**Background**
Restaurants, cinemas and fairground cafés want to make pancakes in the shape of a picture, in front of the guest. We need a countertop pancake printing machine that draws with batter on its own hot plate. Staff fill it, pick a picture on a tablet and lift off the pancake. We make catering equipment and sell from a catalogue. This is a middle-priced product: cost matters, but so does daily use by untrained staff.

**Goals**
- Flat drawing area of at least 150 x 170 mm.
- 0.45 kg of batter per filling.
- Travel at 160 mm/s in both directions.
- At least 0.3 ml/s of batter of 2 Pa s, with lines that start and stop cleanly.
- Nozzle height settable by hand from 6 to 13 mm above the plate, and constant within 1 mm over the picture.
- Cooking face at 160 to 180 °C, ready within 10 minutes.
- Whatever batter touches comes out without tools for cleaning. Spills never reach the electrics.
- A stop switch on the machine that halts motion, batter and heating.

**Constraints**
- 2,000 machines a year.
- Counter space 420 mm wide and 400 mm deep without the mains lead, and 500 mm high with everything connected.
- At most 7 kg empty.
- 230 V, 850 W at most, through a detachable lead with an IEC 60320 C13 connector.
- Indoor kitchens up to 40 °C, with flour dust and grease.
- Electrical safety to IEC 60335, and food-contact rules for everything in the batter's path.
- We have our own assembly and test benches. Regional suppliers cover machining, sheet metal, welding, castings, forgings, extrusions, plastics, rubber, wire work, coatings and electronics.

## Design

**What moves, and how hard**

The plate is hot, wired to the mains and covered in liquid batter. Moving it front to back under a fixed beam would fit: 170 mm of plate plus 170 mm of travel is 340 mm, inside the 400 allowed. But its mains leads would flex at every stroke and wet lines would be shaken. So the plate stands still, and a bridge on two legs runs over it with the nozzle carriage across.

The bridge is estimated at 1.2 kg, the carriage with an empty bottle at 0.2 kg, and batter adds 0.45 kg. At 1 m/s² the 1.85 kg needs 1.9 N. With drag from dust lips, bushes and cables I allow 6 N for the bridge and 3 N for the carriage.

**Keeping the nozzle level**

Both driven axes run on hardened 8 mm shafts in ball bushes. Two carry the carriage over 254 mm between the legs. Its 6.4 N puts 3.2 N on each: 3.2 × 254³ / (48 × 210,000 × 201) = 0.03 mm of sag. The lower pair spans 333 mm. With the carriage at one side, one shaft carries about 12 N and sags 0.22 mm. That leaves most of the 1 mm for plate flatness and assembly.

The bottle stands in a slotted stainless rest, held by a thumb screw. It moves 5 mm up or down from a 10 mm gap, so the gap runs from 5 to 15 mm.

**Driving both legs together**

The legs stand 264 mm apart, while the bush centres in each are only 52 mm apart. A belt on one leg alone, 245 mm from the far one, would turn the 3 N needed there into 3 × 245 / 52 = 14 N on the bushes, and the far end would lag. A second motor needs a second driver and can lose step by itself. Instead, one double-shaft NEMA 17 motor drives a belt on each side, the right one through a 5 mm cross shaft. Half the peak torque, 0.13 N m, twists 150 mm of that shaft by 0.004 rad, or 0.03 mm at the belt, to which the beam coupling adds its own twist.

Pulleys of 20 teeth and 2 mm pitch give 40 mm a turn, so 160 mm/s is 240 rpm. At the driver's 1.5 A, in microsteps, the motor gives 0.42 × 1.5 / 1.7 × 0.707 / 0.00637 = 41 N at its peak. I rate it at 29 N against the 6 N needed. The carriage has a NEMA 14 motor, rated at 19 N against 3 N. A larger one would only widen the bridge. Both axes home on lever switches and then count steps.

**Metering batter that nobody wants to wash out of a pump**

A hose pump would fill its tube with batter that must be cleaned every evening. A piston in a 53 mm bore needs 420,000 / 2,206 = 190 mm of stroke. With the bottle's rim at 300 mm, its rod would reach 490 mm and leave 10 mm for a drive.

I use air. A diaphragm pump and two valves press on the batter or hold it back, through a filter on the cap. On its way to the plate, batter meets only the bottle, the nozzle with its drip cap, and the cap with its gasket, filter and relief valve. A full bottle's head is 0.211 × 1,070 × 9.81 = 2.2 kPa, so that much suction stops the drip. The relief valve opens at 3 kPa inward and 10 kPa outward. The nozzle's bore is 2.5 mm for only 4 mm, then 4.5 mm. At 0.3 ml/s the two lengths take 2.5 + 1.2 = 3.7 kPa, and the losses between them and at the outlet bring that to about 4.3 kPa.

**Even heat from a thin plate**

A heater clamped to the plate would print its own shape into the pancake, unless the plate were thick. A 10 mm plate instead of 3.5 mm adds about 0.9 kg, and 2.5 minutes of heating at 800 W. So the plate is a 3.5 mm aluminium casting, and an 800 W tube heats its black underside by radiation. Only the flange at the tube's cold ends touches the plate. A bright reflector surrounds the tube. About 0.6 kg of aluminium takes 0.6 × 960 × 140 = 81 kJ, or 100 s at full power before losses.

A trough at the rear catches the nozzle's first drops. A 180 °C thermostat and a 210 °C one-shot cut-out sit under it, in series with the heater, in case the solid state relay fails closed.

**Spills, crumbs and fingers**

The griddle stands on four feet in a closed well whose floor falls 2 mm to a dip at the front. Spills run out there. The dip also lets a hand lift the griddle 24 mm off its socket and draw it forward, once the bottle is out. The socket rises through a raised collar, with a sponge seal under the shell. A loose aluminium liner shades the well from heat.

The legs are 8 mm thick where they pass the deck. The slots narrow to 11.8 mm, less than a 12 mm test finger, and leave at least 1.6 mm a side. Rubber lips cover all but about 2 mm of their width, and slots in the floor below drain what passes.

**Materials and processes at 2,000 a year**

- Shell, bridge cover and pods are moulded, drafted so that only the stop switch's hole needs a slide or a drill: the shell in flame-retardant polycarbonate, for the heat under the griddle, the others in flame-retardant PC-ABS.
- Four identical leg halves and the carriage are glass-filled nylon. Two halves close round bushes and cables, so one mould serves both legs.
- Housing and hood of the griddle are PPS, for the heat.
- Chassis, brackets and shelves are laser-cut, folded steel with pressed-in nuts. They need no moulds or dies and can change. The chassis floor is 1.5 mm: 317 × 330 × 1.5 mm weighs 1.2 kg, and doubling it would use up the whole mass allowance.
- Nozzle, cross shaft and bearing housing are turned. Seals, felt and foam are die-cut.

Motors, belts, bushes, air parts, supply, switches, heater and connectors are bought.

**Wiring to a moving bridge**

Four cables a side roll in a loop of 19 mm radius under the side deck, then climb inside the leg. They end in plugs or push-on tabs on the bridge's shelves. At the board, each kind of circuit has its own plug series or number of poles, so 24 V can't be plugged into a signal input.

**Assembly and service**

Electrics, drive and legs go on the open chassis. The shell drops over the legs, the shelves are bolted on with their motor and air parts, and then come carriage, belt and cover. The griddle is built separately. Y belts and Y switch are set from below. The price of closed slots is that the shell comes off only after the bridge's beam.

**Check against the brief**

- Drawing area: met, 171 x 190 mm.
- Batter: missed in use. 0.45 kg fits only with the bottle full to the rim, with no reserve (420 ml at 1.07 kg/l), where it drowns the relief valve. The bottle must be taller.
- Speed: met on calculated force, 160 mm/s.
- Flow: met by calculation, 0.3 ml/s at about 4.3 kPa. Clean starts and stops are to be tested.
- Nozzle height: range met, 5 to 15 mm. Constancy within 1 mm is to be tested; the shafts take 0.25 mm.
- Cooking face: missed in the rear corners, estimated at 144 °C when the mean is 160. The reflector's wall, less than 3 mm behind the heater's outer loops, keeps them from reaching further back, so the heater must be wound closer at their rear ends and wider in front; how much has to be worked out, as sheath and thermostats there will run hotter.
- Heating time: to be tested.
- Cleaning: partly met. Bottle, cap, nozzle, griddle and liner come out without tools, but the griddle must be wiped, not immersed, and spills in the well are wiped up in place. The liner must become a tray that covers the whole well, closed where the four cones under the feet now pierce it and lowest at the dip, and lifts out with its spills; its fit round the socket and under the feet has to be worked out.
- Spills: missed at the left slot, where what passes the lip falls on the Y switch, which needs a hood. The rest is to be tested.
- Stop switch: met for motion, since it cuts the 24 V to motors, pump, valves and heater relay; missed for heating if that relay has failed closed. A mechanical relay, fed from the same 24 V, must break the heater's mains too; room for it in the base has to be found. Missed for batter: without the pump's suction, a half-full bottle lets out 210 × 1.3 / 101 = 2.7 ml before its own vacuum holds the rest. The stop must leave the pump sucking. Dripping afterwards is to be tested.
- Size: met, 378 mm wide, about 360 deep with the bridge at its foremost, and about 410 high over the hose.
- Mass: estimated at 5.8 kg, to be weighed.
- Power: 800 W plus 24 V × 1.4 A = 34 W and the supply's losses, against 850 W. A heater's usual tolerance of +5 % would add 40 W and miss this, so it must be ordered with no plus tolerance. To be measured.
- Mains lead: met, C14 inlet.
- 40 °C kitchen: met by estimate at the shell's seats, which reach 40 + 52 = 92 °C with the plate at 180 °C. PC-ABS bears only about 90 for good, and a setting of 160 °C would still leave the seats at about 40 + 52 × 120 / 140 = 85 °C, too close to rely on. So the shell is moulded in flame-retardant polycarbonate, good for about 115 °C, 23 K above its seats. The unloaded tips of its front cones get hotter than the seats; the heat there and the shell's resistance to grease have to be tested. Not shown for the electrics: how hot the supply gets, 3 mm under the well's floor, has to be worked out. The fan draws flour dust in through the chassis's open slots, which need a filter.
- Safety and food contact: to be tested. The bridge moves in the open and can push with 41 N. A guard or less motor current, and protection from the bare plate's 180 °C, have to be worked out.
- Volume: the processes suit 2,000 a year; not costed yet, which must be done before release.

The model that follows still lacks eight changes: the heater's new winding, the tray in the well, the mechanical relay, the taller bottle, the Y switch's hood, the pump's feed after a stop, the dust filter and the protection from moving bridge and hot plate. I won't release it before all eight are in.

design.py (build123d, millimetres) builds the pieces and their assembly, and ends with product, the parts list, where each made piece names the folder of its shop programs. Its other words: bodies: what moves as one, the first standing still; joins: how the copies of a body hold; joints: a tree, each at 0 in the pose drawn; holds_by: the pair that keeps a setting, or hand, or load; stops: copies that meet at the end of a range; couples: gears, screws, belts and cables; followers: pushed along until they touch; cables: drawn only; order: each copy with the way it comes from, and how far; show: about six seconds of the product at work; bends: pressed aside as the other moves; yearly: how many are made in a year; spec: the ratings, loads, sizes and flows of such a product; drives: what moves each axis; tools: tool points with their payload. Part 1 of 5:

FILE: design.py
"""Pancake printer: a bridge plotter that draws with batter on a hot plate.

The pieces of the base are built about the middle of the base, those of the bridge about the middle
of the bridge, those of the carriage about the nozzle's axis. Heights count from the table.
"""
import math

from build123d import *


UP, DOWN, RIGHT, LEFT, REAR, FRONT = (0, 0, 1), (0, 0, -1), (1, 0, 0), (-1, 0, 0), (0, 1, 0), (0, -1, 0)
SIDES = (-1, 1)
CORNERS = [(i, j) for i in SIDES for j in SIDES]
DRAFT, RIB_DRAFT, CAST_DRAFT = 1, 0.6, 2
PITCH = {2: 0.4, 2.5: 0.45, 3: 0.5, 4: 0.7, 8: 1.25}  # metric coarse threads
CLEAR = {2: 2.4, 3: 3.4, 4: 4.5}  # clearance holes
PILOT_D, INSERT_D, INSERT_L, BOSS_D = 2.4, 4, 4, 7  # for 2.9 tapping screws and M3 heat-set inserts
CLINCH = {2.5: (4.2, 6.3, 1.5), 3: (4.2, 6.3, 1.5), 4: (5.4, 7.9, 2)}  # self-clinching nuts: hole, body, height

BRIDGE_Y, NOZZLE_X = 115, 84

# Base shell
BASE_W, BASE_L, BASE_R, FOOT_H, DECK = 330, 350, 7, 3, 63
SHELL_WALL, EDGE_R = 2.5, 3
DIP_TOP_W, DIP_W, DIP_Z, DIP_R = 170, 90, 39, 8
WELL_W, WELL_L, WELL_R = 210, 256, 8
WELL_DRAFT, WELL_FALL, WELL_REAR, WELL_KNEE = 8, 2, 119, 52  # a closed tray, whose floor falls to the dip
POCKET_W, POCKET_REAR, POCKET_Z, COLLAR_Z, COLLAR_WALL = 59, 157.7, 48.5, 53, 2  # behind the well, round the griddle's socket
GRIDDLE_FEET, PEDESTAL_D, CONE_D, CONE_H = [(i * 84, y) for i in SIDES for y in (-80, 100)], 12, 7, 2
LINER_T, LINER_W, LINER_FRONT, LINER_REAR, LINER_H, LINER_R, LINER_HOLE = 0.5, 200, -115, 109, 20, 4, 8  # the heat shield on the well's floor
LEG_X, SLOT_W, SLOT_FRONT, SLOT_REAR = 132, 15, -156, 162
SLOT_THROAT, SLOT_X = 11.8, LEG_X + 0.25  # the slot narrows under the deck, to less than a finger's 12
SHELL_BOSS_X, SHELL_BOSS_Y, LEDGE_Z = 152, 158, 48
LIP_T, LIP_FREE, LIP_GLUED, LIP_CURL, LIP_UP = 0.5, 9.5, 7.5, 45, 80

# Chassis
CHASSIS_T, CHASSIS_W, CHASSIS_L = 1.5, 317, 330  # the flat floor between its bends
FLOOR = FOOT_H + CHASSIS_T
RIM_H, SIDE_RIM_L, POST_W, POST_Z, LEDGE_W, LEDGE_L = 15, 280, 36.5, 34, 15.5, 17
PANEL_FROM, PANEL_TO, PANEL_Y, PANEL_TOP, WING_L, WING_Z = -28, 86, 173, 59.2, 8, 20  # the rear panel, with a wing folded from each side
INLET_X, INLET_Z, FAN_X, FAN_Z, GRILLE_W, GRILLE_STEP, GRILLE_SLOTS = 57, 42.7, -5, 29, 3.5, 5.2, 7
VENT_Y, VENT_L, VENT_W, VENT_STEP, VENTS = -110, 40, 4, 10, 13
DRAIN_L, DRAIN_W, DRAIN_STEP, DRAINS = 46, 6, 54, 4  # under each leg's slot
ACCESS_D, FEET = 8, [(i * 138, j * 125) for i, j in CORNERS]
SUPPLY_AT, RELAY_AT, STRIP_AT, STUD_AT = (48, 25), (-28, 85), (66, 106), (30, 104)
BOARD_AT, BOARD_W, BOARD_L, BOARD_T, BOARD_Z, BOARD_MARGIN = (-55, -15), 80, 100, 1.6, 11, 4
BOARD_HOLES = [(i * (BOARD_W / 2 - BOARD_MARGIN), j * (BOARD_L / 2 - BOARD_MARGIN)) for i, j in CORNERS]
# Side-entry JST sockets
# Each kind of circuit has a series or a number of poles of its own, so that no lead fits a socket of another kind
SOCKET_PITCH = {"PH": 2, "XH": 2.5, "VH": 3.96}
CONTACT_INSET = {"PH": 3, "XH": 3, "VH": 7}  # from the board's edge to where a lead's contact grips its pin
SOCKETS = {"X motor": (LEFT, 24, "XH"), "Stop": (LEFT, 9, "PH"), "X switch": (LEFT, -2, "PH"), "Y switch": (LEFT, -34, "PH"), "Fan": (REAR, -23, "XH"),
           "Y motor": (REAR, -8, "XH"), "Thermistor": (REAR, 3.5, "PH"), "Heater": (REAR, 24, "XH"), "24 V": (RIGHT, 32, "VH"), "Pressure": (RIGHT, 4, "XH"),
           "Valve B": (RIGHT, -14, "XH"), "Valve A": (RIGHT, -25, "XH"), "Pump": (RIGHT, -36, "XH")}  # edge, place along it, and series
LANE_X, LOOP_X, LOOP_STEP, LOOP_R, CLAMP_Y, TURN_X, TURN_Y = 112, 149, 2.5, 19, 0, 114, 143  # the cables' way to their rolling loop under each side deck
LANE_CLAMP_Y, TURN_CLAMP_Y = {-1: 46, 1: 8}, 92  # clamps where each lane begins, and on both sides of its turn, keep the cables out of the leg's track
CABLE_CLAMPS = [(side * x, y) for side in SIDES for x, y in ((LANE_X, LANE_CLAMP_Y[side]), (LANE_X, TURN_CLAMP_Y), (LOOP_X, TURN_CLAMP_Y), (LOOP_X, CLAMP_Y))]

# Guides: 8 h6 shafts in ball bushes 8 x 15 x 24
ROD_D, BUSH_D, BUSH_L, BUSH_GRIP = 8, 15, 24, 0.08
ROD_TAP, ROD_DRILLED, ROD_CHAMFER = 11, 14, 0.5  # M4 in each end
Y_ROD_Z, Y_ROD_L = 24, CHASSIS_L + 2 * CHASSIS_T
BUMPER_D, BUMPER_L = 12, 12  # the bridge's front stop, on the chassis like its switch
X_ROD_Y, X_ROD_Z = 39, 151

# Belts: GT2, 6 wide, on pulleys of 20 teeth
BELT_W, BELT_PITCH, BELT_BACK, BELT_LAND = 6, 2, 0.376, 0.254  # back and land count from the pitch line
BELT_TOOTH = (1.16, 0.6, 0.7)  # root, tip, height
PULLEY_R = 20 * BELT_PITCH / (2 * math.pi)
PULLEY_MID = 11.5  # from the hub's end to the middle of the teeth
DEG_PER_MM = 360 / (20 * BELT_PITCH)
IDLER_L, IDLER_FLANGE, SLEEVE_D, ROLLER_D = 10, 16, 6, 10
KEEPER_L, KEEPER_W, KEEPER_T, KEEPER_LIP, KEEPER_PITCH = 20, 8, 7.5, 1, 12
KEEPER_SEAT = BELT_W / 2 + 0.3  # from the belt's middle to the keeper's bosses

# Y drive
DRIVE_Y, DRIVE_Z, Y_BELT_X, Y_IDLER_Y = 144.5, 27, 113, -150.5
BRACKET_T, BRACKET_X, BRACKET_W, BRACKET_TOP, BRACKET_FOOT = 2, 93.5, 41, 47.5, 17
BRACKET_SCREWS = [(11, -13), (11, 13)]  # from the motor's face and the shaft
MOTOR_PILOT, SHAFT_D, SHAFT_FLAT, FLAT_L = 22, 5, 0.5, 14  # NEMA 17 and NEMA 14 alike
Y_MOTOR = dict(side=42.3, length=40, pitch=31, corner=4.5, deep=4.5, shaft=24, rear=14)
X_MOTOR = dict(side=35, length=42, pitch=26, corner=4, deep=4, shaft=22, rear=0)
COUPLING_D, COUPLING_L, COUPLING_X = 19, 25, -39
CROSS_FROM, CROSS_TO = COUPLING_X + 0.5, BRACKET_X + Y_MOTOR["shaft"]
BEARING_D, BEARING_W, BEARING_PRESS = 19, 6, 0.01  # self-aligning ball bearing 135, good for 3 degrees
HOUSING_L, HOUSING_FLANGE, HOUSING_PITCH, HOUSING_BORE = 8, 38, 30, 17
HOUSING_CHAMFER, CROSS_CHAMFER = 0.3, 0.3
HOUSING_X = BRACKET_X + BRACKET_T - HOUSING_L
IDLER_BRACKET_X, IDLER_BRACKET_W, IDLER_BRACKET_TOP, IDLER_FOOT = Y_BELT_X - IDLER_L / 2, 26, 35, 23
IDLER_SCREWS, TENSION = (10, 18), 6  # from the idler's seat; travel of the slots that tension a belt

# Shaft guard, and the coupler that feeds the griddle
SHIELD_T, SHIELD_Y, SHIELD_FOOT, SHIELD_FROM, SHIELD_STEP, SHIELD_TO = 1, 130.5, 119, -52, 31, 86
SHIELD_ROOFS = [(SHIELD_FROM, SHIELD_STEP, 40, 157), (SHIELD_STEP + 1, SHIELD_TO, 32, 148.5)]  # from, to, top and rear edge: over the coupling, and under the inlet's tabs
SHIELD_SCREWS, SHIELD_VENT_W, SHIELD_VENT_STEP, SHIELD_VENT_Z = [(x, 123.2) for x in (-40, 17, 76)], 3, 6, 11
COUPLER_Y, COUPLER_W, COUPLER_L, COUPLER_R, COUPLER_TOP, COUPLER_PLAY = 142, 28, 12, 2, 66, 0.5
COUPLER_PINS = [(-10, -2.5, 1.5, 7), (-10, 2.5, 1.5, 7), (-2, 0, 2.4, 9), (4, 0, 2.4, 7), (10, 0, 2.4, 7)]  # x, y, across, long: thermistor, then earth, which meets first, N and L
SOCKET_Z, SOCKET_FLANGE, SOCKET_EARS, SEAL_T, SEAL_WEB = SHIELD_ROOFS[0][2], 4, 22, 3, 4

# Legs
LEG_T, LEG_W, LEG_Z, LEG_WALL = 10, 80, 14, 2
LEG_IN, LEG_OUT = LEG_X - LEG_T / 2, LEG_X + LEG_T / 2
WAIST_T, WAIST_FROM, WAIST_TO = 8, 58.5, 73  # thinner where it passes deck and lip, to leave 1.6 a side for the shell's tolerance
X_ROD_L = 2 * LEG_OUT
KEEL_W, KEEL_Z, HEAD_W, HEAD_Z, LEG_TOP, TROUGH_R = 48, 6.5, 92, 143, 160, 9.7
Y_BUSH_Y = 14  # from the leg's middle to each bush
LEG_BOLTS = [(i * y, z) for i in SIDES for y, z in ((18, 10.3), (30, 38))]
SHELF_BOLTS = [(i * 16, z) for i in SIDES for z in (140, 147.5)]
PEG_Y, PEG_Z, PEG_D = 30, 95, 3
CABLE_IN, CABLE_OUT, CABLE_GRIP_Z = (0, 50.5, 28, 15), (0, 148, 15, 12), 76  # y, z, width, height
BELT_WINDOW = (32.25, 138, 9.5, 9)
Y_MIN, Y_MAX = BUMPER_L + (LEG_W - Y_ROD_L) / 2, SLOT_REAR - LEG_W / 2

# Bridge
COVER_L, COVER_W, COVER_R, COVER_Z, COVER_TOP, COVER_WALL = 378, 104, 15, 136, 165, 2.2
WINDOW_L, WINDOW_W = 236, 60
HOSE_AT, HOSE_STUB_D, HOSE_STUB_H, HOSE_HOLE = (162, -24), 8.5, 7.8, 6.5
POD_END, POD_W, POD_R, POD_Z, POD_WALL = 187.5, 96, 8, 85, 2
POD_L = {-1: 42, 1: 38}  # motor pod, pump pod
POD_SCREWS = {-1: [(-176, -37), (-176, -2)], 1: [(178, -37), (178, 37)]}
POD_HOLDS = {-1: (-176, -19.5), 1: (158, -38)}  # the screw that keeps each pod on its shelf while the cover is off
POD_SEAT_Z, POD_NOTCH, ROLLER_NOTCH, POD_PILOT, POD_CORE_Z = 89, 5.8, 10, 9, 120
POD_VENTS, POD_VENT_STEP, POD_VENT_L, POD_VENT_W = 5, 5.5, 26, 2.5  # under the X motor
STOP_X, STOP_Z, STOP_HOLE = -167, 123, 6.2
SHELF_Z, SHELF_T, SHELF_END, SHELF_W, SHELF_NECK, SHELF_HEAD_TOP = 131, 2, 185, 89, 48, 158
SHELF_TOP = SHELF_Z + SHELF_T
X_BELT_Y, X_BELT_Z = 30.5, SHELF_TOP + IDLER_L / 2
X_MOTOR_AT = (-POD_END + POD_L[-1] / 2, 27)
ROLLER_R = ROLLER_D / 2 + BELT_BACK
ROLLER_AT, X_IDLER_AT = (-146, X_BELT_Y - ROLLER_R), (157, X_BELT_Y + PULLEY_R)
SWITCH_PRESSED = 8.7  # a limit switch's lever from its screws at the end of the travel: it switches at 9.1 and bottoms at 8.3
SWITCH_SLOT, SWITCH_SET = 2.6, 2  # width and travel of the slots that set this
NUT_PLATE_T, IDLER_LOCK = 2, 11.5  # from the X idler to the second screw in its nut plate
X_SWITCH_AT, Y_SWITCH_AT = (-150.7, -25.5), (-125, Y_MIN - KEEL_W / 2 - SWITCH_PRESSED)
MOTOR_PLUG_AT, LEAD_PLUGS_AT = (-156, 1), {-1: (-166.5, -6), 1: (168, -38)}  # keyed connectors in the shelves: X motor, stop switch and pump
PLUG_W, PLUG_T, PLUG_BELOW, PLUG_ABOVE, PLUG_GRIP = {4: 10, 2: 7}, 8, 7, 8, 6  # width by poles; heights under and over the shelf

# Air pump and valves
PUMP_X, PUMP_Z, PUMP_D, PUMP_L, PUMP_END, PUMP_PORTS = POD_END - POD_L[1] / 2, 101, 24, 42, 16, 8
CRADLE_T, CRADLE_H, CRADLE_BORE, CRADLE_YS, SQUEEZE = 3, 30, PUMP_D - 2.6, (-18, 6), 0.4
CLIP_Y, CLIP_W, CLIP_T = -7.5, 12, 0.6
VALVE_PITCH, VALVE_Y, VALVE_W, VALVE_L = 13, 6, 12, 20
VALVE_XS = [PUMP_X + side * VALVE_PITCH / 2 for side in SIDES]
VALVE_SCREWS, VALVE_PINS = (-7, 0), 6.5  # along the valve, from its middle
BARB_D, BARB_L = 2.6, 6
FORK_Y, FORK_L, FORK_THREAD, FORK_STEM = -26, 8, 6, 6
SENSOR_AT, SENSOR_W, SENSOR_L, SENSOR_H, SENSOR_PITCH = (176, 24), 16, 11, 7, 8

# Carriage
CARRIAGE_L, CARRIAGE_W, CARRIAGE_TOP, CARRIAGE_WALL, TUBE_R = 78, 62, 160, 2.2, 9.3
BUFFER_L, BUFFER_Y = 5, 24  # two ribs that meet the left leg before the thumb screw does
X_MIN, X_MAX = BUFFER_L + CARRIAGE_L / 2 - LEG_IN, LEG_IN - CARRIAGE_L / 2
BOTTLE_HOLE = 57.6
SEAT_R, SEAT_ANGLE = 28.4, 120  # two seats in that hole, on which a spring plunger keeps the bottle with about 8 N
PLUNGER_X, PLUNGER_Z, PLUNGER_D, PLUNGER_L, PLUNGER_COLLAR, PLUNGER_BALL, PLUNGER_GRIP = 30.2, 154, 6, 7, 1, 5, 0.05  # its collar's seat, and its sizes
BUSH_SUNK, BUSH_RING_T = 1.5, 0.3  # each bush lies behind a toothed ring
X_CLAMP_X, CLAMP_SUNK = CARRIAGE_L / 2 - KEEPER_L / 2 - 1, 1
HANGER_X, HANGER_T, HANGER_Z, THUMB_Z = -34, 1.6, 122, 129
FINGER_Y, FINGER_X = -32, X_SWITCH_AT[0] + SWITCH_PRESSED - X_MIN

# Bottle and nozzle
REST_T, REST_W, REST_Z, REST_TOP, REST_HOLE, REST_LEAD, LIFT = 2, 26, 114.5, 140, 14.5, 0.8, 5
BOTTLE_D, BOTTLE_WALL, SHOULDER_Z, SHOULDER_D = 56, 1.5, 124, 20
BOTTLE_TOP, NECK_D, NECK_Z, NECK_THREAD = 300, 14, 101, 8
RIM_D, RIM_T, EAR_D, EAR_ANGLE = 64, 2.5, 70, 36  # bayonet
RAMP, EAR_RAMP, LUG_RAMP = 10, 1.5, 0.8  # its lead-in: the slope, and the rise on ear and lug
GASKET_T, GASKET_GAP, GASKET_BORE = 4, 2.7, 56
CAP_WALL, CAP_SKIRT, CAP_TURN, VALVE_HOLE, RELIEF_X = 2, 10, 45, 6, -17
CAP_Z = BOTTLE_TOP + GASKET_GAP
PARK_X, PARK_H, DRIP_BORE, DRIP_DEPTH, DRIP_WALL = 22, 9, 13, 12, 1.5  # the nozzle's drip cap, and its peg on the cap
LUER_D, LUER_L = 4.3, 7.5  # ISO 80369-7, 6 % taper
TIP_Z, TIP_D, NOZZLE_BORE, NOZZLE_ENTRY, COLLAR_D, COLLAR_H, NOZZLE_THREAD_L = 89, 3.6, 2.5, 4.5, 13.6, 8, 13.5

# Griddle
PLATE_W, PLATE_L, PLATE_R, PLATE_TOP, SKIRT_Z, PLATE_EDGE = 204, 250, 6, 79, 64, 2.5
TROUGH_W, TROUGH_L, TROUGH_Y, TROUGH_DEPTH, TROUGH_SLOPE = 160, 30, 92, 7, 25
PLATE_T, SKIRT_T = 3.5, 2.5
TROUGH_UNDER = PLATE_TOP - TROUGH_DEPTH - PLATE_T
BAND_W, BAND_FRONT, BAND_REAR, BAND_T, BAND_SLOPE = 152, 34, 78, 1.5, 45  # a thicker band that leads heat to the trough and the thermostats
PLATE_BOSSES, PLATE_BOSS_Z, CAST_BOSS_D = [(i * 84, y) for i in SIDES for y in (-98, 52)], 56.5, 7.5
HEATER_D, HEATER_Z, HEATER_XS, HEATER_BEND = 6.5, 64, (14, 44, 74), 15  # three legs a side, the inner two short: edges and rear lose the most heat
HEATER_FRONT, HEATER_TURNS, HEATER_COLD, HEATER_END_Y = -102, (22, 42), 38, 96  # the cold ends begin inside the reflector
FLANGE_Y, FLANGE_Z, FLANGE_T, FLANGE_W, FLANGE_SCREW_X, EARTH_Y = 85, 61, 1.5, 10, 27, 95
TAB_Y, TAB_Z = HEATER_END_Y + 6, HEATER_Z - 10
BAR_X, BAR_Y, BAR_L, BAR_W, BAR_T, BAR_GAP = sum(HEATER_XS[1:]) / 2, 14, 162, 10, 1.5, 7
BAR_Z = HEATER_Z - HEATER_D / 2
DISC_X, DISC_Y, DISC_Z, THERMISTOR_Y, THERMISTOR_Z = 52, 90, 65, 68.5, 72  # all behind the reflector, out of the heater's glow
REFLECTOR_T, REFLECTOR_W, REFLECTOR_FRONT, REFLECTOR_REAR, REFLECTOR_LIP, REFLECTOR_CORNER = 1, 178, -111, 62, 7, 8
SPACER_D, SPACER_H, FELT_T = 8, 8, 8
PAN_W, PAN_FRONT, PAN_REAR, PAN_R, PAN_TOP, APRON_W, APRON_H = 192, -120, 115, 20, 70, 140, 3.5
PAN_Z, PAN_WALL = 45, 2.5
PAN_FLOOR = PAN_Z + PAN_WALL
TAIL_W, TAIL_L, TAIL_R, TAIL_Z, TAIL_TOP, TAIL_WALL, TAIL_NECK = 51, 24, 3.5, 54, 62, 2, 30  # the pan's tail holds the plug
TAIL_FLOOR = TAIL_Z + TAIL_WALL
GUARD_W, GUARD_L, GUARD_Z, GUARD_TOP, GUARD_R, GUARD_WALL = 56, 29, 59, 76, 6, 2
GUARD_SCREWS, PLUG_EAR_T = [(i * 20, COUPLER_Y) for i in SIDES], 2
TONGUE_Y, TONGUE_W, TONGUE_H, TONGUE_T = PAN_REAR + 0.2, TAIL_NECK + 0.8, TAIL_TOP + 0.1 - GUARD_Z, 1.4  # its front, the room in it, and its roof
PANCAKE_T = 3
PANCAKE = [(-77, 58), (-52, 47), (-33, 48), (-9, 54), (18, 56), (43, 50), (65, 37), (76, 5), (69, -33), (45, -55), (3, -53), (-29, -49),
           (-57, -29), (-69, -25), (-82, -29), (-80, -4), (-79, 25)]  # a fish, tail to the left

# Bought: linear ball bush
LINEAR_BALL_BUSH_SHAFT = 8  # shaft diameter (h6, hardened)
LINEAR_BALL_BUSH_D = 15  # outer diameter
LINEAR_BALL_BUSH_L = 24  # length
LINEAR_BALL_BUSH_SPAN = 17.5  # over the retaining ring grooves; 0 where there are none
LINEAR_BALL_BUSH_RING = 1.1  # groove width
LINEAR_BALL_BUSH_ROOT = 14.3  # groove diameter
LINEAR_BALL_BUSH_FLANGE = 0  # flange diameter; 0 where there is none
LINEAR_BALL_BUSH_FT = 0  # flange thickness
LINEAR_BALL_BUSH_PCD = 0  # flange holes' circle
LINEAR_BALL_BUSH_HOLE = 0  # flange hole
LINEAR_BALL_BUSH_HEAD = 0  # counterbore diameter
LINEAR_BALL_BUSH_SINK = 0  # counterbore depth
LINEAR_BALL_BUSH_OPEN = 0  # angle of the opening; 0 where the bush is closed

# Bought: timing pulley
TIMING_PULLEY_TEETH = 20  # teeth
TIMING_PULLEY_OD = 12.22  # diameter over the teeth
TIMING_PULLEY_DEPTH = 0.75  # groove depth
TIMING_PULLEY_TOP = 1.3  # groove width at the mouth
TIMING_PULLEY_BOT = 1.12  # groove width at the bottom
TIMING_PULLEY_ROUND = 0.5  # groove corner radius
TIMING_PULLEY_FACE = 7  # width between the flanges
TIMING_PULLEY_FD = 16  # flange diameter
TIMING_PULLEY_FT = 1  # flange thickness
TIMING_PULLEY_HUB = 16  # hub diameter
TIMING_PULLEY_HUBL = 7  # hub length
TIMING_PULLEY_L = 16  # length overall
TIMING_PULLEY_BORE = 5  # bore, H8
TIMING_PULLEY_KEYW = 0  # keyway width, 0 if none
TIMING_PULLEY_KEYH = 0  # keyway depth in the hub, 0 if none
TIMING_PULLEY_SCREW = 3  # set screw thread
TIMING_PULLEY_SCREWL = 5  # set screw length
TIMING_PULLEY_SOCKET = 1.5  # hexagon key across flats

# Bought: sub microswitch lever
SUB_MICROSWITCH_LEVER_HX = -8.6  # lever's hinge along x
SUB_MICROSWITCH_LEVER_HY = 7.6  # lever's hinge above the mounting holes
SUB_MICROSWITCH_LEVER_REACH = 16  # lever's length from its hinge
SUB_MICROSWITCH_LEVER_LIFT = 12.5  # lever's slope at rest
SUB_MICROSWITCH_LEVER_WIDE = 3.6  # lever width
SUB_MICROSWITCH_LEVER_ROLLER = 0  # roller diameter, 0 for a plain lever
SUB_MICROSWITCH_LEVER_RISE = 0  # roller's axis above the lever
SUB_MICROSWITCH_LEVER_L = 19.8  # case length
SUB_MICROSWITCH_LEVER_H = 10.2  # case height
SUB_MICROSWITCH_LEVER_T = 6.4  # case thickness
SUB_MICROSWITCH_LEVER_BELOW = 2.9  # mounting holes above the case's foot
SUB_MICROSWITCH_LEVER_PITCH = 9.5  # between the mounting holes
SUB_MICROSWITCH_LEVER_HOLE = 2.35  # mounting hole
SUB_MICROSWITCH_LEVER_PX = -2.5  # plunger from the middle, along x
SUB_MICROSWITCH_LEVER_PD = 2  # plunger diameter
SUB_MICROSWITCH_LEVER_TX = [-8, 0.8, 8]  # terminals along x
SUB_MICROSWITCH_LEVER_TERM_W = 2.8  # terminal width
SUB_MICROSWITCH_LEVER_TERM_L = 6.4  # terminal length
SUB_MICROSWITCH_LEVER_TERM_T = 0.5  # terminal thickness
SUB_MICROSWITCH_LEVER_EYE = 1.6  # hole in the terminal, 0 for none

# Bought: toggle switch
TOGGLE_SWITCH_D = 6  # bush thread, major diameter
TOGGLE_SWITCH_BUSH = 9  # bush length above the case
TOGGLE_SWITCH_L = 13.2  # case length, along the lever's swing
TOGGLE_SWITCH_W = 7.9  # case width
TOGGLE_SWITCH_H = 9.7  # case depth behind the panel, without terminals
TOGGLE_SWITCH_LEVER = 10.5  # lever length above the bush
TOGGLE_SWITCH_TIP = 3  # lever diameter at the tip
TOGGLE_SWITCH_REST = -12.5
TOGGLE_SWITCH_TX = [-4.7, 0]  # terminals along x
TOGGLE_SWITCH_TY = [0]  # terminals along y, one row a pole
TOGGLE_SWITCH_TERM_W = 2  # terminal width
TOGGLE_SWITCH_TERM_T = 0.8  # terminal thickness
TOGGLE_SWITCH_TERM_L = 4.2  # terminal length
TOGGLE_SWITCH_NUT = 8  # nut across flats
TOGGLE_SWITCH_NUT_H = 2  # nut height

# Bought: bimetal thermostat ceramic
BIMETAL_THERMOSTAT_CERAMIC_CAP = 16.2  # cap's brim
BIMETAL_THERMOSTAT_CERAMIC_CAP_H = 4.5  # top of the cap's collar
BIMETAL_THERMOSTAT_CERAMIC_BODY = 15  # body diameter
BIMETAL_THERMOSTAT_CERAMIC_BODY_H = 13  # top of the body
BIMETAL_THERMOSTAT_CERAMIC_REACH = 15.5  # from the axis to the end of each flat tab
BIMETAL_THERMOSTAT_CERAMIC_TAB = 6.3  # tab width
BIMETAL_THERMOSTAT_CERAMIC_TAB_T = 0.8  # tab thickness
BIMETAL_THERMOSTAT_CERAMIC_PITCH = 24  # between the screws
BIMETAL_THERMOSTAT_CERAMIC_HOLE = 3.4  # screw hole
BIMETAL_THERMOSTAT_CERAMIC_LONG = 32  # length over the bracket

# Bought: iec inlet switch
IEC_INLET_SWITCH_W = 31  # overall width
IEC_INLET_SWITCH_H = 51.5  # overall height
IEC_INLET_SWITCH_CORE = 31  # width of the flange without its screw lugs
IEC_INLET_SWITCH_T = 3  # flange thickness
IEC_INLET_SWITCH_CUT_W = 27.5  # cut-out width
IEC_INLET_SWITCH_CUT_H = 47.5  # cut-out height
IEC_INLET_SWITCH_CUT_R = 2  # largest corner radius of the cut-out
IEC_INLET_SWITCH_SCREWS = []  # screws from the middle, along x; none if it snaps in
IEC_INLET_SWITCH_SCREW = 3.4  # screw hole, countersunk for M3
IEC_INLET_SWITCH_CLIPS = [-1, 1]  # sides with a snap, -1 and 1; none if it is screwed
IEC_INLET_SWITCH_PANEL = 1.5  # panel thickness (snap-in: exact, screwed: the most)
IEC_INLET_SWITCH_INLET_Y = -13.5  # middle of the inlet from the middle of the cut-out
IEC_INLET_SWITCH_FUSE_Y = [0.3]  # middle of the fuse drawer; none without a fuse
IEC_INLET_SWITCH_SWITCH_Y = 14  # middle of the switch
IEC_INLET_SWITCH_TILT = 9  # the rocker's tilt to either side
IEC_INLET_SWITCH_BEHIND = 24  # depth of the body behind the panel's outside
IEC_INLET_SWITCH_TAB = 4.8  # tab width, 0.8 thick
IEC_INLET_SWITCH_TAB_L = 8  # tab length

# Bought: power supply enclosed
POWER_SUPPLY_ENCLOSED_L = 99  # length
POWER_SUPPLY_ENCLOSED_W = 82  # width
POWER_SUPPLY_ENCLOSED_H = 30  # height
POWER_SUPPLY_ENCLOSED_HOLES = [[-37.0, -31.0], [-37.0, 31.0], [37.0, -31.0], [37.0, 31.0]]  # threaded holes in the base, x and y
POWER_SUPPLY_ENCLOSED_THREAD = 3  # their thread
POWER_SUPPLY_ENCLOSED_SCREW_IN = 2  # how deep a screw may enter the base
POWER_SUPPLY_ENCLOSED_ENDS = 5  # screw terminals
POWER_SUPPLY_ENCLOSED_PITCH = 9.5  # terminals, centre to centre
POWER_SUPPLY_ENCLOSED_STEP = 17  # length of the terminals' end
POWER_SUPPLY_ENCLOSED_VENTS = [8, 8]  # ventilation holes along and across
POWER_SUPPLY_ENCLOSED_VENT_X = -8.5  # middle of the ventilation holes
POWER_SUPPLY_ENCLOSED_FAN = []  # fan diameter; none if it cools by itself

# Bought: solid state relay
SOLID_STATE_RELAY_L = 60  # length
SOLID_STATE_RELAY_W = 45  # width
SOLID_STATE_RELAY_H = 23  # height
SOLID_STATE_RELAY_BASE = 3  # metal base's thickness
SOLID_STATE_RELAY_PITCH = 47.6  # between the two mounting holes
SOLID_STATE_RELAY_HOLE = 4.5  # mounting hole, and slot at the other end
SOLID_STATE_RELAY_TY = 12.7  # terminals, from the middle line
SOLID_STATE_RELAY_M1 = 4  # mains terminal screws, M
SOLID_STATE_RELAY_M2 = 3  # control terminal screws, M

# Bought: terminal strip
TERMINAL_STRIP_POLES = 3  # poles
TERMINAL_STRIP_PITCH = 8  # pitch
TERMINAL_STRIP_L = 23  # length
TERMINAL_STRIP_W = 16.5  # width, along the wires
TERMINAL_STRIP_H = 13  # height
TERMINAL_STRIP_HOLE = 2.7  # fixing hole between poles
TERMINAL_STRIP_TUBE = 4.4  # brass tube diameter
TERMINAL_STRIP_BORE = 2.8  # wire hole
TERMINAL_STRIP_SCREW = 2.5  # clamp screw thread
TERMINAL_STRIP_HEAD = 4.0  # clamp screw's head, slotted, held in its shaft
TERMINAL_STRIP_SY = 4.2  # screws from the middle, along the wires

# Bought: ring terminal bare
RING_TERMINAL_BARE_HOLE = 4.3  # hole in the palm
RING_TERMINAL_BARE_B = 8  # palm width
RING_TERMINAL_BARE_T = 1.6  # palm thickness
RING_TERMINAL_BARE_L = 18  # length overall
RING_TERMINAL_BARE_TUBE = 4.2  # tube diameter
RING_TERMINAL_BARE_INNER = 2.6  # tube bore
RING_TERMINAL_BARE_BARREL = 7  # tube length for the crimp

# Bought: hexagon standoff
HEXAGON_STANDOFF_M = 3  # thread, major diameter
HEXAGON_STANDOFF_L = 15  # length
HEXAGON_STANDOFF_AF = 5.5  # width across flats
HEXAGON_STANDOFF_DEPTH = 7.5  # thread depth from each end; half of L where it runs right through

# Bought: thumb screw
THUMB_SCREW_D = 3  # thread diameter, major
THUMB_SCREW_PITCH = 0.5  # thread pitch, coarse
THUMB_SCREW_L = 6  # length under the head or collar
THUMB_SCREW_HEAD = 12  # head diameter
THUMB_SCREW_K = 2.5  # height of the knurled disc
THUMB_SCREW_H = 7.5  # height over the seat, with the collar
THUMB_SCREW_COLLAR = 6  # collar diameter; hidden in the disc in the low form
THUMB_SCREW_N = 34  # grooves of the knurl

# Bought: fan
FAN_S = 40  # side of the square frame
FAN_T = 10  # depth of the frame
FAN_P = 32  # pitch of the four screw holes
FAN_HOLE = 3.5  # screw hole
FAN_FL = 5  # thickness of each of the two flanges
FAN_BORE = 37.4  # air duct's inner diameter
FAN_HUB = 21  # rotor hub's diameter
FAN_BLADES = 7  # blades
FAN_ARMS = 3  # struts that hold the motor
FAN_ARM = 2  # depth of the struts
FAN_WIRE = 1.2  # lead's outer diameter

# Bought: flag receptacle for a tab 6.3 x 0.8
FLAG_W, FLAG_T, FLAG_GRIP, FLAG_BARREL, FLAG_REACH = 7.6, 2.6, 7, 3.2, 9  # its barrel lies across the tab's end

# Bought: spring washer
SPRING_WASHER_OD = 7.6  # outer diameter, greatest
SPRING_WASHER_S = 0.9  # thickness, pressed flat
SPRING_WASHER_B = 1.5  # width of the section


# ---------------------------------------------------------------- features that the pieces share

def facing(x, y, z, way=UP):
    """The plane through a point that looks along way."""
    return Plane(origin=(x, y, z), x_dir=REAR if abs(way[0]) > 0.5 else RIGHT, z_dir=way)


def lean(height, draft):
    """How far a drafted wall leans over its height."""
    return height * math.tan(math.radians(draft))


def block(x0, x1, y0, y1, z0, z1, mode=Mode.ADD):
    """A box between its limits."""
    with Locations(((x0 + x1) / 2, (y0 + y1) / 2, (z0 + z1) / 2)):
        Box(abs(x1 - x0), abs(y1 - y0), abs(z1 - z0), mode=mode)


def pad(plane, width, length, radius, height, draft=0, mode=Mode.ADD):
    """A rectangle with round corners, extruded from a plane with draft."""
    with BuildSketch(plane) as outline:
        RectangleRounded(width, length, radius) if radius else Rectangle(width, length)
    extrude(outline.sketch, amount=height, dir=plane.z_dir, taper=draft, mode=mode)


def slot(plane, length, width, height, turn=0, draft=0, mode=Mode.SUBTRACT):
    """A slot with round ends, extruded from a plane."""
    with BuildSketch(plane) as outline:
        SlotOverall(length, width, rotation=turn)
    extrude(outline.sketch, amount=height, dir=plane.z_dir, taper=draft, mode=mode)


def post(plane, d, height, draft=0, mode=Mode.ADD):
    """A round boss on a plane, d across at its root."""
    low = (Align.CENTER, Align.CENTER, Align.MIN)
    with Locations(plane):
        Cone(d / 2, d / 2 - lean(height, draft), height, align=low, mode=mode) if draft else Cylinder(d / 2, height, align=low, mode=mode)


def bore(plane, d, depth):
    post(plane, d, depth, mode=Mode.SUBTRACT)


def cored(plane, d, depth, straight=0):
    """The hole that a mould's pin leaves: straight where an insert sits, then drafted."""
    post(plane, d, depth, RIB_DRAFT, Mode.SUBTRACT)
    if straight:
        bore(plane, d, straight)


def tapped(plane, d, depth, drilled):
    """A blind thread at its major diameter, and the core hole beyond it."""
    bore(plane, d, depth)
    bore(plane, d - PITCH[d], drilled)


def fold(at, out, up, t, width, leg):
    """A square bend of inner radius t and the leg after it. It starts from the outer face of a sheet's edge, runs along out and turns toward up."""
    with BuildSketch(Plane(origin=at, x_dir=out, z_dir=Vector(out).cross(Vector(up)))) as section:
        with BuildLine():
            CenterArc((0, 2 * t), 2 * t, -90, 90)
            Polyline((2 * t, 2 * t), (2 * t, leg), (t, leg), (t, 2 * t))
            CenterArc((0, 2 * t), t, -90, 90)
            Line((0, t), (0, 0))
        make_face()
    extrude(section.sketch, amount=width / 2, both=True)


def turned(points, mode=Mode.ADD, arc=360, start=0):
    """A profile of (radius, z) revolved about z."""
    with BuildSketch(Plane.XZ.rotated((0, 0, start))) as profile:
        Polygon(*points, align=None)
    revolve(profile.sketch, Axis.Z, arc, mode=mode)


def belt_grooves(plane):
    """Grooves for a belt's teeth. The plane's x runs along the belt's land, its y into the clamp and its z across the belt."""
    root, tip, height = (size + 0.08 for size in BELT_TOOTH)
    with BuildSketch(plane) as grooves:
        with GridLocations(BELT_PITCH, 1, KEEPER_L // BELT_PITCH, 1):
            Polygon((-root / 2, -0.2), (-root / 2, 0), (-tip / 2, height), (tip / 2, height), (root / 2, 0), (root / 2, -0.2), align=None)
    extrude(grooves.sketch, amount=KEEPER_SEAT, both=True, mode=Mode.SUBTRACT)


def ramp(radius, angle, z, rise, way):
    """Cuts a bayonet's lead-in into a face at z that lies outside a radius. It is rise deep at the angle, and runs out round the axis along way."""
    run = way * abs(rise) / math.tan(math.radians(RAMP))
    middle = angle + math.degrees(run / 2 / radius)
    with BuildSketch(Plane(Rot(Z=middle) * facing(radius - 2.5, 0, z, RIGHT).location)) as wedge:
        Polygon((run / 2, 0), (-0.6 * run, 1.1 * rise), (-0.6 * run, 0), align=None)
    extrude(wedge.sketch, amount=6, dir=Vector(RIGHT).rotate(Axis.Z, middle), mode=Mode.SUBTRACT)


# ---------------------------------------------------------------- base

def dip(grow=0):
    """Cuts the dip in the front of the base, grown by a wall."""
    shift = grow * math.tan(math.atan2(DECK - DIP_Z, (DIP_TOP_W - DIP_W) / 2) / 2)
    half = [(DIP_W / 2 + shift, DIP_Z - grow), (DIP_TOP_W / 2 + shift, DECK - grow), (WELL_W / 2, DECK - grow), (WELL_W / 2, DECK + 5)]
    with BuildSketch(Plane.XZ.offset(WELL_L / 2 - WELL_R)) as section:
        Polygon(*half, *[(-x, z) for x, z in half[::-1]], align=None)
        fillet(section.vertices().group_by(Axis.Y)[0], DIP_R + grow)
        fillet([v for v in section.vertices() if abs(abs(v.X) - half[1][0]) < 0.01], DIP_R - grow)
    extrude(section.sketch, amount=(BASE_L - WELL_L) / 2 + 2 * WELL_R, dir=FRONT, mode=Mode.SUBTRACT)


def well(grow=0):
    """The room in the well and in the pocket behind it, grown by a wall. What is spilt runs down its floor and out through the dip."""
    with BuildPart() as room:
        pad(facing(0, 0, DECK, DOWN), WELL_W + 2 * grow, WELL_L + 2 * grow, WELL_R + grow, DECK - DIP_Z + grow + 1, WELL_DRAFT)
        with BuildSketch(Plane.YZ):
            Polygon((-BASE_L / 2, DECK + 1), (-BASE_L / 2, DIP_Z), (WELL_R - WELL_L / 2, DIP_Z), (WELL_REAR, DIP_Z + WELL_FALL),
                    (WELL_REAR + lean(WELL_KNEE - DIP_Z, 2), WELL_KNEE), (WELL_L / 2 + 2, DECK + 1), align=None)
            if grow:
                offset(amount=grow, kind=Kind.INTERSECTION)
        extrude(amount=WELL_W, both=True, mode=Mode.INTERSECT)
        pad(facing(0, POCKET_REAR - POCKET_W / 2, DECK, DOWN), POCKET_W + 2 * grow, POCKET_W + 2 * grow, GUARD_R + 1.5 + grow, DECK - POCKET_Z + grow, DRAFT)
    return room.part


def well_floor(y=0):
    """The plane of the well's falling floor, with its origin at y."""
    front = WELL_R - WELL_L / 2
    slope = WELL_FALL / (WELL_REAR - front)
    return facing(0, y, DIP_Z + slope * (y - front), (0, -slope, 1))


def shell_room(wall):
    """What lies further than wall inside the base shell."""
    with BuildPart() as room:
        pad(facing(0, 0, FOOT_H), BASE_W - 2 * wall, BASE_L - 2 * wall, BASE_R - wall, DECK - wall - FOOT_H, DRAFT)
        dip(wall)
        add(well(wall), mode=Mode.SUBTRACT)
    return room.part


def make_base_shell():
    hole = (COUPLER_W + 2 * COUPLER_PLAY, COUPLER_L + 2 * COUPLER_PLAY)
    with BuildPart() as shell:
        pad(facing(0, 0, FOOT_H), BASE_W, BASE_L, BASE_R, DECK - FOOT_H, DRAFT)
        dip()
        rim = shell.edges().filter_by(lambda e: e.center().Z > DIP_Z - 1 and (abs(e.center().X) > BASE_W / 2 - BASE_R or abs(e.center().Y) > BASE_L / 2 - BASE_R))
        fillet(rim, EDGE_R)
        add(shell_room(SHELL_WALL), mode=Mode.SUBTRACT)
        add(well(), mode=Mode.SUBTRACT)
        for side in SIDES:  # the legs' slots, whose rear ends stop the bridge
            pad(facing(side * SLOT_X, (SLOT_FRONT + SLOT_REAR) / 2, DECK, DOWN), SLOT_W, SLOT_REAR - SLOT_FRONT + SLOT_W - SLOT_THROAT, 2.2, SHELL_WALL,
                math.degrees(math.atan2(SLOT_W - SLOT_THROAT, 2 * SHELL_WALL)), Mode.SUBTRACT)
        for i, j in CORNERS:  # bosses that stand on the chassis
            x, y = i * SHELL_BOSS_X, j * SHELL_BOSS_Y
            post(facing(x, y, DECK - SHELL_WALL, DOWN), BOSS_D, DECK - SHELL_WALL - LEDGE_Z, DRAFT)
            cored(facing(x, y, LEDGE_Z), PILOT_D, DECK - SHELL_WALL - LEDGE_Z)
        for x, y in GRIDDLE_FEET:  # a cone for each of the griddle's feet, on a tube that stands on the chassis
            seat = well_floor(y).origin.Z
            post(facing(x, y, seat - LINER_T), CONE_D + 2 * lean(2 * LINER_T, 30), CONE_H + LINER_T, 30)
            post(facing(x, y, DIP_Z, DOWN), PEDESTAL_D, DIP_Z - FLOOR, RIB_DRAFT)
            cored(facing(x, y, FLOOR), PEDESTAL_D - 3.2, seat - 2 - FLOOR)
            post(facing(x, y, seat - 2), CONE_D - 2, CONE_H, 25, Mode.SUBTRACT)
        # A collar keeps spills from the hole round the griddle's socket
        pad(facing(0, COUPLER_Y, POCKET_Z), hole[0] + 2 * COLLAR_WALL, hole[1] + 2 * COLLAR_WALL, 2.5 + COLLAR_WALL, COLLAR_Z - POCKET_Z, DRAFT)
        pad(facing(0, COUPLER_Y, POCKET_Z - SHELL_WALL), *hole, 2.5, COLLAR_Z - POCKET_Z + SHELL_WALL, DRAFT, Mode.SUBTRACT)
        # Notch for the chassis's rear panel
        pad(facing((PANEL_FROM + PANEL_TO) / 2, BASE_L / 2, FOOT_H), PANEL_TO - PANEL_FROM + 4 * CHASSIS_T + 4, 12, 0, PANEL_TOP + 0.5 - FOOT_H, DRAFT, Mode.SUBTRACT)
    return shell.part


def make_well_liner():
    """A bright channel that shades the well's floor and sides from the griddle. It lies on the floor, which cools it, under the griddle's feet, and lifts out for cleaning."""
    t, length, middle = LINER_T, LINER_REAR - LINER_FRONT, (LINER_FRONT + LINER_REAR) / 2
    with BuildPart() as liner:
        pad(facing(0, middle, 0), LINER_W - 4 * t, length, 0, t)
        for side in SIDES:
            fold((side * (LINER_W / 2 - 2 * t), middle, 0), (side, 0, 0), UP, t, length, LINER_H)
        fillet(liner.edges().filter_by(Axis.X).group_by(Axis.Z)[-1], LINER_R)
        with Locations(*[(x, y, t) for x, y in GRIDDLE_FEET]):
            Hole(LINER_HOLE / 2, t)
    return liner.part


def placed(at, offsets):
    return [(at[0] + x, at[1] + y) for x, y in offsets]


def relay_screws():
    return placed(RELAY_AT, [(0, side * SOLID_STATE_RELAY_PITCH / 2) for side in SIDES])


def strip_screws():
    return placed(STRIP_AT, [(side * TERMINAL_STRIP_PITCH / 2, 0) for side in SIDES])


def y_switch_screws():
    return placed(Y_SWITCH_AT, [(side * SUB_MICROSWITCH_LEVER_PITCH / 2, 0) for side in SIDES])


def idler_screws():
    return [(side * (IDLER_BRACKET_X - x), Y_IDLER_Y) for side in SIDES for x in IDLER_SCREWS]


def supply_screws():
    return placed(SUPPLY_AT, [(-y, x) for x, y in POWER_SUPPLY_ENCLOSED_HOLES])


def bracket_screws():
    return [(side * (BRACKET_X + x), DRIVE_Y + y) for side in SIDES for x, y in BRACKET_SCREWS]


def fan_screws():
    """Across the rear panel, and above the table."""
    return placed((FAN_X, FAN_Z), [(i * FAN_P / 2, j * FAN_P / 2) for i, j in CORNERS])

def make_chassis():
    """The steel floor that carries rods, drive and electrics."""
    t, w, l = CHASSIS_T, CHASSIS_W / 2, CHASSIS_L / 2
    with BuildPart() as chassis:
        block(-w, w, -l, l, FOOT_H, FLOOR)
        for side in SIDES:
            fold((side * w, 0, FOOT_H), (side, 0, 0), UP, t, SIDE_RIM_L, RIM_H)
        for x0, x1, end in ((-w, w, -1), (-w, PANEL_FROM - 4 * t, 1), (PANEL_TO + 4 * t, w, 1)):
            fold(((x0 + x1) / 2, end * l, FOOT_H), (0, end, 0), UP, t, x1 - x0, RIM_H)
        for i, j in CORNERS:  # posts for the rods, and ledges for the shell's bosses
            block(i * (w - POST_W), i * w, j * (l + t), j * (l + 2 * t), FOOT_H + RIM_H, POST_Z)
            block(i * (w - LEDGE_W), i * w, j * (l + t), j * (l + 2 * t), POST_Z, LEDGE_Z - 2 * t)
            fold((i * (w - LEDGE_W / 2), j * (l + 2 * t), LEDGE_Z - 2 * t), UP, (0, -j, 0), t, LEDGE_W, LEDGE_L)
            bore(facing(i * LEG_X, j * (l + t), Y_ROD_Z, (0, j, 0)), 4.1, t)
            bore(facing(i * SHELL_BOSS_X, j * SHELL_BOSS_Y, LEDGE_Z, DOWN), CLEAR[3], t)
            bore(facing(i * SHELL_BOSS_X, j * SHELL_BOSS_Y, FOOT_H), ACCESS_D, t)
        block(PANEL_FROM, PANEL_TO, l, PANEL_Y - 2 * t, FOOT_H, FLOOR)
        fold(((PANEL_FROM + PANEL_TO) / 2, PANEL_Y - 2 * t, FOOT_H), REAR, UP, t, PANEL_TO - PANEL_FROM, PANEL_TOP - FOOT_H)
        for x, out in ((PANEL_FROM, LEFT), (PANEL_TO, RIGHT)):
            fold((x, PANEL_Y, (WING_Z + PANEL_TOP) / 2), out, FRONT, t, PANEL_TOP - WING_Z, WING_L)
        pad(facing(INLET_X, PANEL_Y, INLET_Z, FRONT), IEC_INLET_SWITCH_CUT_H, IEC_INLET_SWITCH_CUT_W, 1, t, mode=Mode.SUBTRACT)  # IEC 60320 C14 with switch
        for k in range(GRILLE_SLOTS):  # the fan's grille, and its screws
            x = (k - (GRILLE_SLOTS - 1) / 2) * GRILLE_STEP
            slot(facing(FAN_X + x, PANEL_Y, FAN_Z, FRONT), math.floor(2 * math.sqrt(FAN_BORE ** 2 / 4 - x ** 2)), GRILLE_W, t, turn=90)
        for x, z in fan_screws():
            bore(facing(x, PANEL_Y, z, FRONT), 4.2, t)
        for places, d in ((bracket_screws(), CLEAR[4]), (supply_screws() + SHIELD_SCREWS, CLEAR[3]), (placed(BOARD_AT, BOARD_HOLES), CLINCH[3][0]),
                          (relay_screws(), CLINCH[4][0]), (strip_screws(), CLINCH[2.5][0]), ([STUD_AT], 4)):
            with Locations(*[(x, y, FLOOR) for x, y in places]):
                Hole(d / 2, t)
        for places, width, travel in ((idler_screws(), CLEAR[3], TENSION), (y_switch_screws(), SWITCH_SLOT, SWITCH_SET)):  # belts and switch are set from below
            for x, y in places:
                slot(facing(x, y, FOOT_H), travel + width, width, t, turn=90)
        with BuildSketch(facing(0, 0, FOOT_H)):  # the fan draws through both, over board and supply
            with Locations((0, VENT_Y)), GridLocations(VENT_STEP, 1, VENTS, 1):
                SlotOverall(VENT_L, VENT_W, rotation=90)
            with GridLocations(2 * LEG_X, DRAIN_STEP, 2, DRAINS):
                SlotOverall(DRAIN_L, DRAIN_W, rotation=90)
        extrude(amount=t, mode=Mode.SUBTRACT)
    return chassis.part


def make_rod(length):
    """A hardened guide shaft, 8 h6, tapped in both ends."""
    with BuildPart() as rod:
        Cylinder(ROD_D / 2, length)
        chamfer(rod.edges().filter_by(GeomType.CIRCLE), ROD_CHAMFER)
        for end in SIDES:
            tapped(facing(0, 0, end * length / 2, (0, 0, -end)), 4, ROD_TAP, ROD_DRILLED)
    return rod.part


def make_y_rod():
    return make_rod(Y_ROD_L)


def make_x_rod():
    return make_rod(X_ROD_L)


def drive_bracket_holes():
    """Places on the upright, from the shaft: the motor's four screws, then the bearing housing's two."""
    return [(i * Y_MOTOR["pitch"] / 2, j * Y_MOTOR["pitch"] / 2) for i, j in CORNERS], [(side * HOUSING_PITCH / 2, 0) for side in SIDES]


def make_drive_bracket():
    """Carries the Y motor on the left and the cross shaft's bearing on the right."""
    t = BRACKET_T
    with BuildPart() as bracket:
        block(2 * t, BRACKET_FOOT, -BRACKET_W / 2, BRACKET_W / 2, FLOOR, FLOOR + t)
        fold((2 * t, 0, FLOOR), LEFT, UP, t, BRACKET_W, BRACKET_TOP - FLOOR)
        fillet(bracket.edges().filter_by(Axis.X).group_by(Axis.Z)[-1] + bracket.edges().filter_by(Axis.Z).group_by(Axis.X)[-1], 2)
        bore(facing(0, 0, DRIVE_Z, RIGHT), MOTOR_PILOT + 0.2, t)  # NEMA 17 face
        for y, z in sum(drive_bracket_holes(), []):
            bore(facing(0, y, DRIVE_Z + z, RIGHT), CLEAR[3], t)
        for x, y in BRACKET_SCREWS:
            bore(facing(x, y, FLOOR), CLINCH[4][0], t)
    return bracket.part


def make_idler_bracket():
    """Slides along the chassis's slots to tension a Y belt."""
    t = BRACKET_T
    with BuildPart() as bracket:
        block(-IDLER_FOOT, -2 * t, -IDLER_BRACKET_W / 2, IDLER_BRACKET_W / 2, FLOOR, FLOOR + t)
        fold((-2 * t, 0, FLOOR), RIGHT, UP, t, IDLER_BRACKET_W, IDLER_BRACKET_TOP - FLOOR)
        fillet(bracket.edges().filter_by(Axis.X).group_by(Axis.Z)[-1] + bracket.edges().filter_by(Axis.Z).group_by(Axis.X)[0], 4)
        bore(facing(0, 0, DRIVE_Z, LEFT), 3.2, t)
        for x in IDLER_SCREWS:
            bore(facing(-x, 0, FLOOR), CLINCH[3][0], t)
    return bracket.part


def make_bearing_housing():
    """Holds the cross shaft's self-aligning bearing, so that the shaft finds its own line to the coupling."""
    seat, r, c = (BEARING_D - BEARING_PRESS) / 2, MOTOR_PILOT / 2, HOUSING_CHAMFER
    face = HOUSING_L - BRACKET_T
    with BuildPart() as housing:
        turned([(HOUSING_BORE / 2, 0), (HOUSING_FLANGE / 2, 0), (HOUSING_FLANGE / 2, face), (r, face), (r, HOUSING_L - c), (r - c, HOUSING_L), (seat + c, HOUSING_L),
                (seat, HOUSING_L - c), (seat, HOUSING_L - BEARING_W), (HOUSING_BORE / 2, HOUSING_L - BEARING_W)])
        for side in SIDES:
            bore(facing(side * HOUSING_PITCH / 2, 0, 0), 3, face)
    return housing.part


def make_cross_shaft():
    """Takes the Y motor's turn to the right belt."""
    length = CROSS_TO - CROSS_FROM
    with BuildPart() as shaft:
        post(Plane.XY, SHAFT_D, length)
        chamfer(shaft.edges().filter_by(GeomType.CIRCLE), CROSS_CHAMFER)
        for z in (0, length - FLAT_L):  # flats for the set screws
            block(-SHAFT_D, SHAFT_D, SHAFT_D / 2 - SHAFT_FLAT, SHAFT_D, z, z + FLAT_L, Mode.SUBTRACT)
    return shaft.part


def socket_screws():
    return [(side * SOCKET_EARS, COUPLER_Y) for side in SIDES]


def make_shaft_guard():
    """A wall and two roofs between the mains wiring and the turning cross shaft."""
    t, low = SHIELD_T, SHIELD_ROOFS[1][2] - 4 * SHIELD_T
    with BuildPart() as guard:
        block(SHIELD_FROM, SHIELD_TO, SHIELD_FOOT, SHIELD_Y - t, FLOOR, FLOOR + t)
        fold(((SHIELD_FROM + SHIELD_TO) / 2, SHIELD_Y - t, FLOOR), REAR, UP, t, SHIELD_TO - SHIELD_FROM, low - FLOOR)
        for x0, x1, top, rear in SHIELD_ROOFS:
            block(x0, x1, SHIELD_Y, SHIELD_Y + t, low, top - 2 * t)
            fold(((x0 + x1) / 2, SHIELD_Y, top - 2 * t), UP, REAR, t, x1 - x0, rear - SHIELD_Y)
            high = top - 6 * t - SHIELD_VENT_Z
            with BuildSketch(facing((x0 + x1) / 2, SHIELD_Y + t, SHIELD_VENT_Z + high / 2, FRONT)) as vents:
                with GridLocations(SHIELD_VENT_STEP, 1, int((x1 - x0) // SHIELD_VENT_STEP) - 1, 1):
                    SlotOverall(high, SHIELD_VENT_W, rotation=90)
            extrude(vents.sketch, amount=t, mode=Mode.SUBTRACT)
        for places, z in ((SHIELD_SCREWS, FLOOR), (socket_screws(), SOCKET_Z - t)):
            for x, y in places:
                bore(facing(x, y, z), CLINCH[3][0], t)
    return guard.part


def make_socket_seal():
    """Sponge, squeezed by a third between the griddle's socket and the shell."""
    with BuildPart() as seal:
        pad(Plane.XY, COUPLER_W + 2 * SEAL_WEB, COUPLER_L + 2 * SEAL_WEB, COUPLER_R + SEAL_WEB, SEAL_T)
        pad(Plane.XY, COUPLER_W, COUPLER_L, COUPLER_R, SEAL_T, mode=Mode.SUBTRACT)
    return seal.part


def make_nut_plate(d, pitch):
    """Two threads in one strip, which can't turn while its screws are set in their slots."""
    with BuildPart() as plate:
        pad(Plane.XY, pitch + 3 * d, 2 * d + 0.4, 1, NUT_PLATE_T)
        for side in SIDES:
            bore(facing(side * pitch / 2, 0, 0), d, NUT_PLATE_T)
    return plate.part


def make_switch_nut_plate():
    return make_nut_plate(2, SUB_MICROSWITCH_LEVER_PITCH)


def make_idler_nut_plate():
    return make_nut_plate(3, IDLER_LOCK)


# ---------------------------------------------------------------- bridge

def y_clamp():
    """Where a leg holds its belt: from the leg's middle to the belt's, and the heights of the belt's land and of the keeper's screws."""
    return LEG_X - Y_BELT_X, DRIVE_Z + PULLEY_R - BELT_LAND, DRIVE_Z + PULLEY_R + BELT_BACK + KEEPER_W / 2
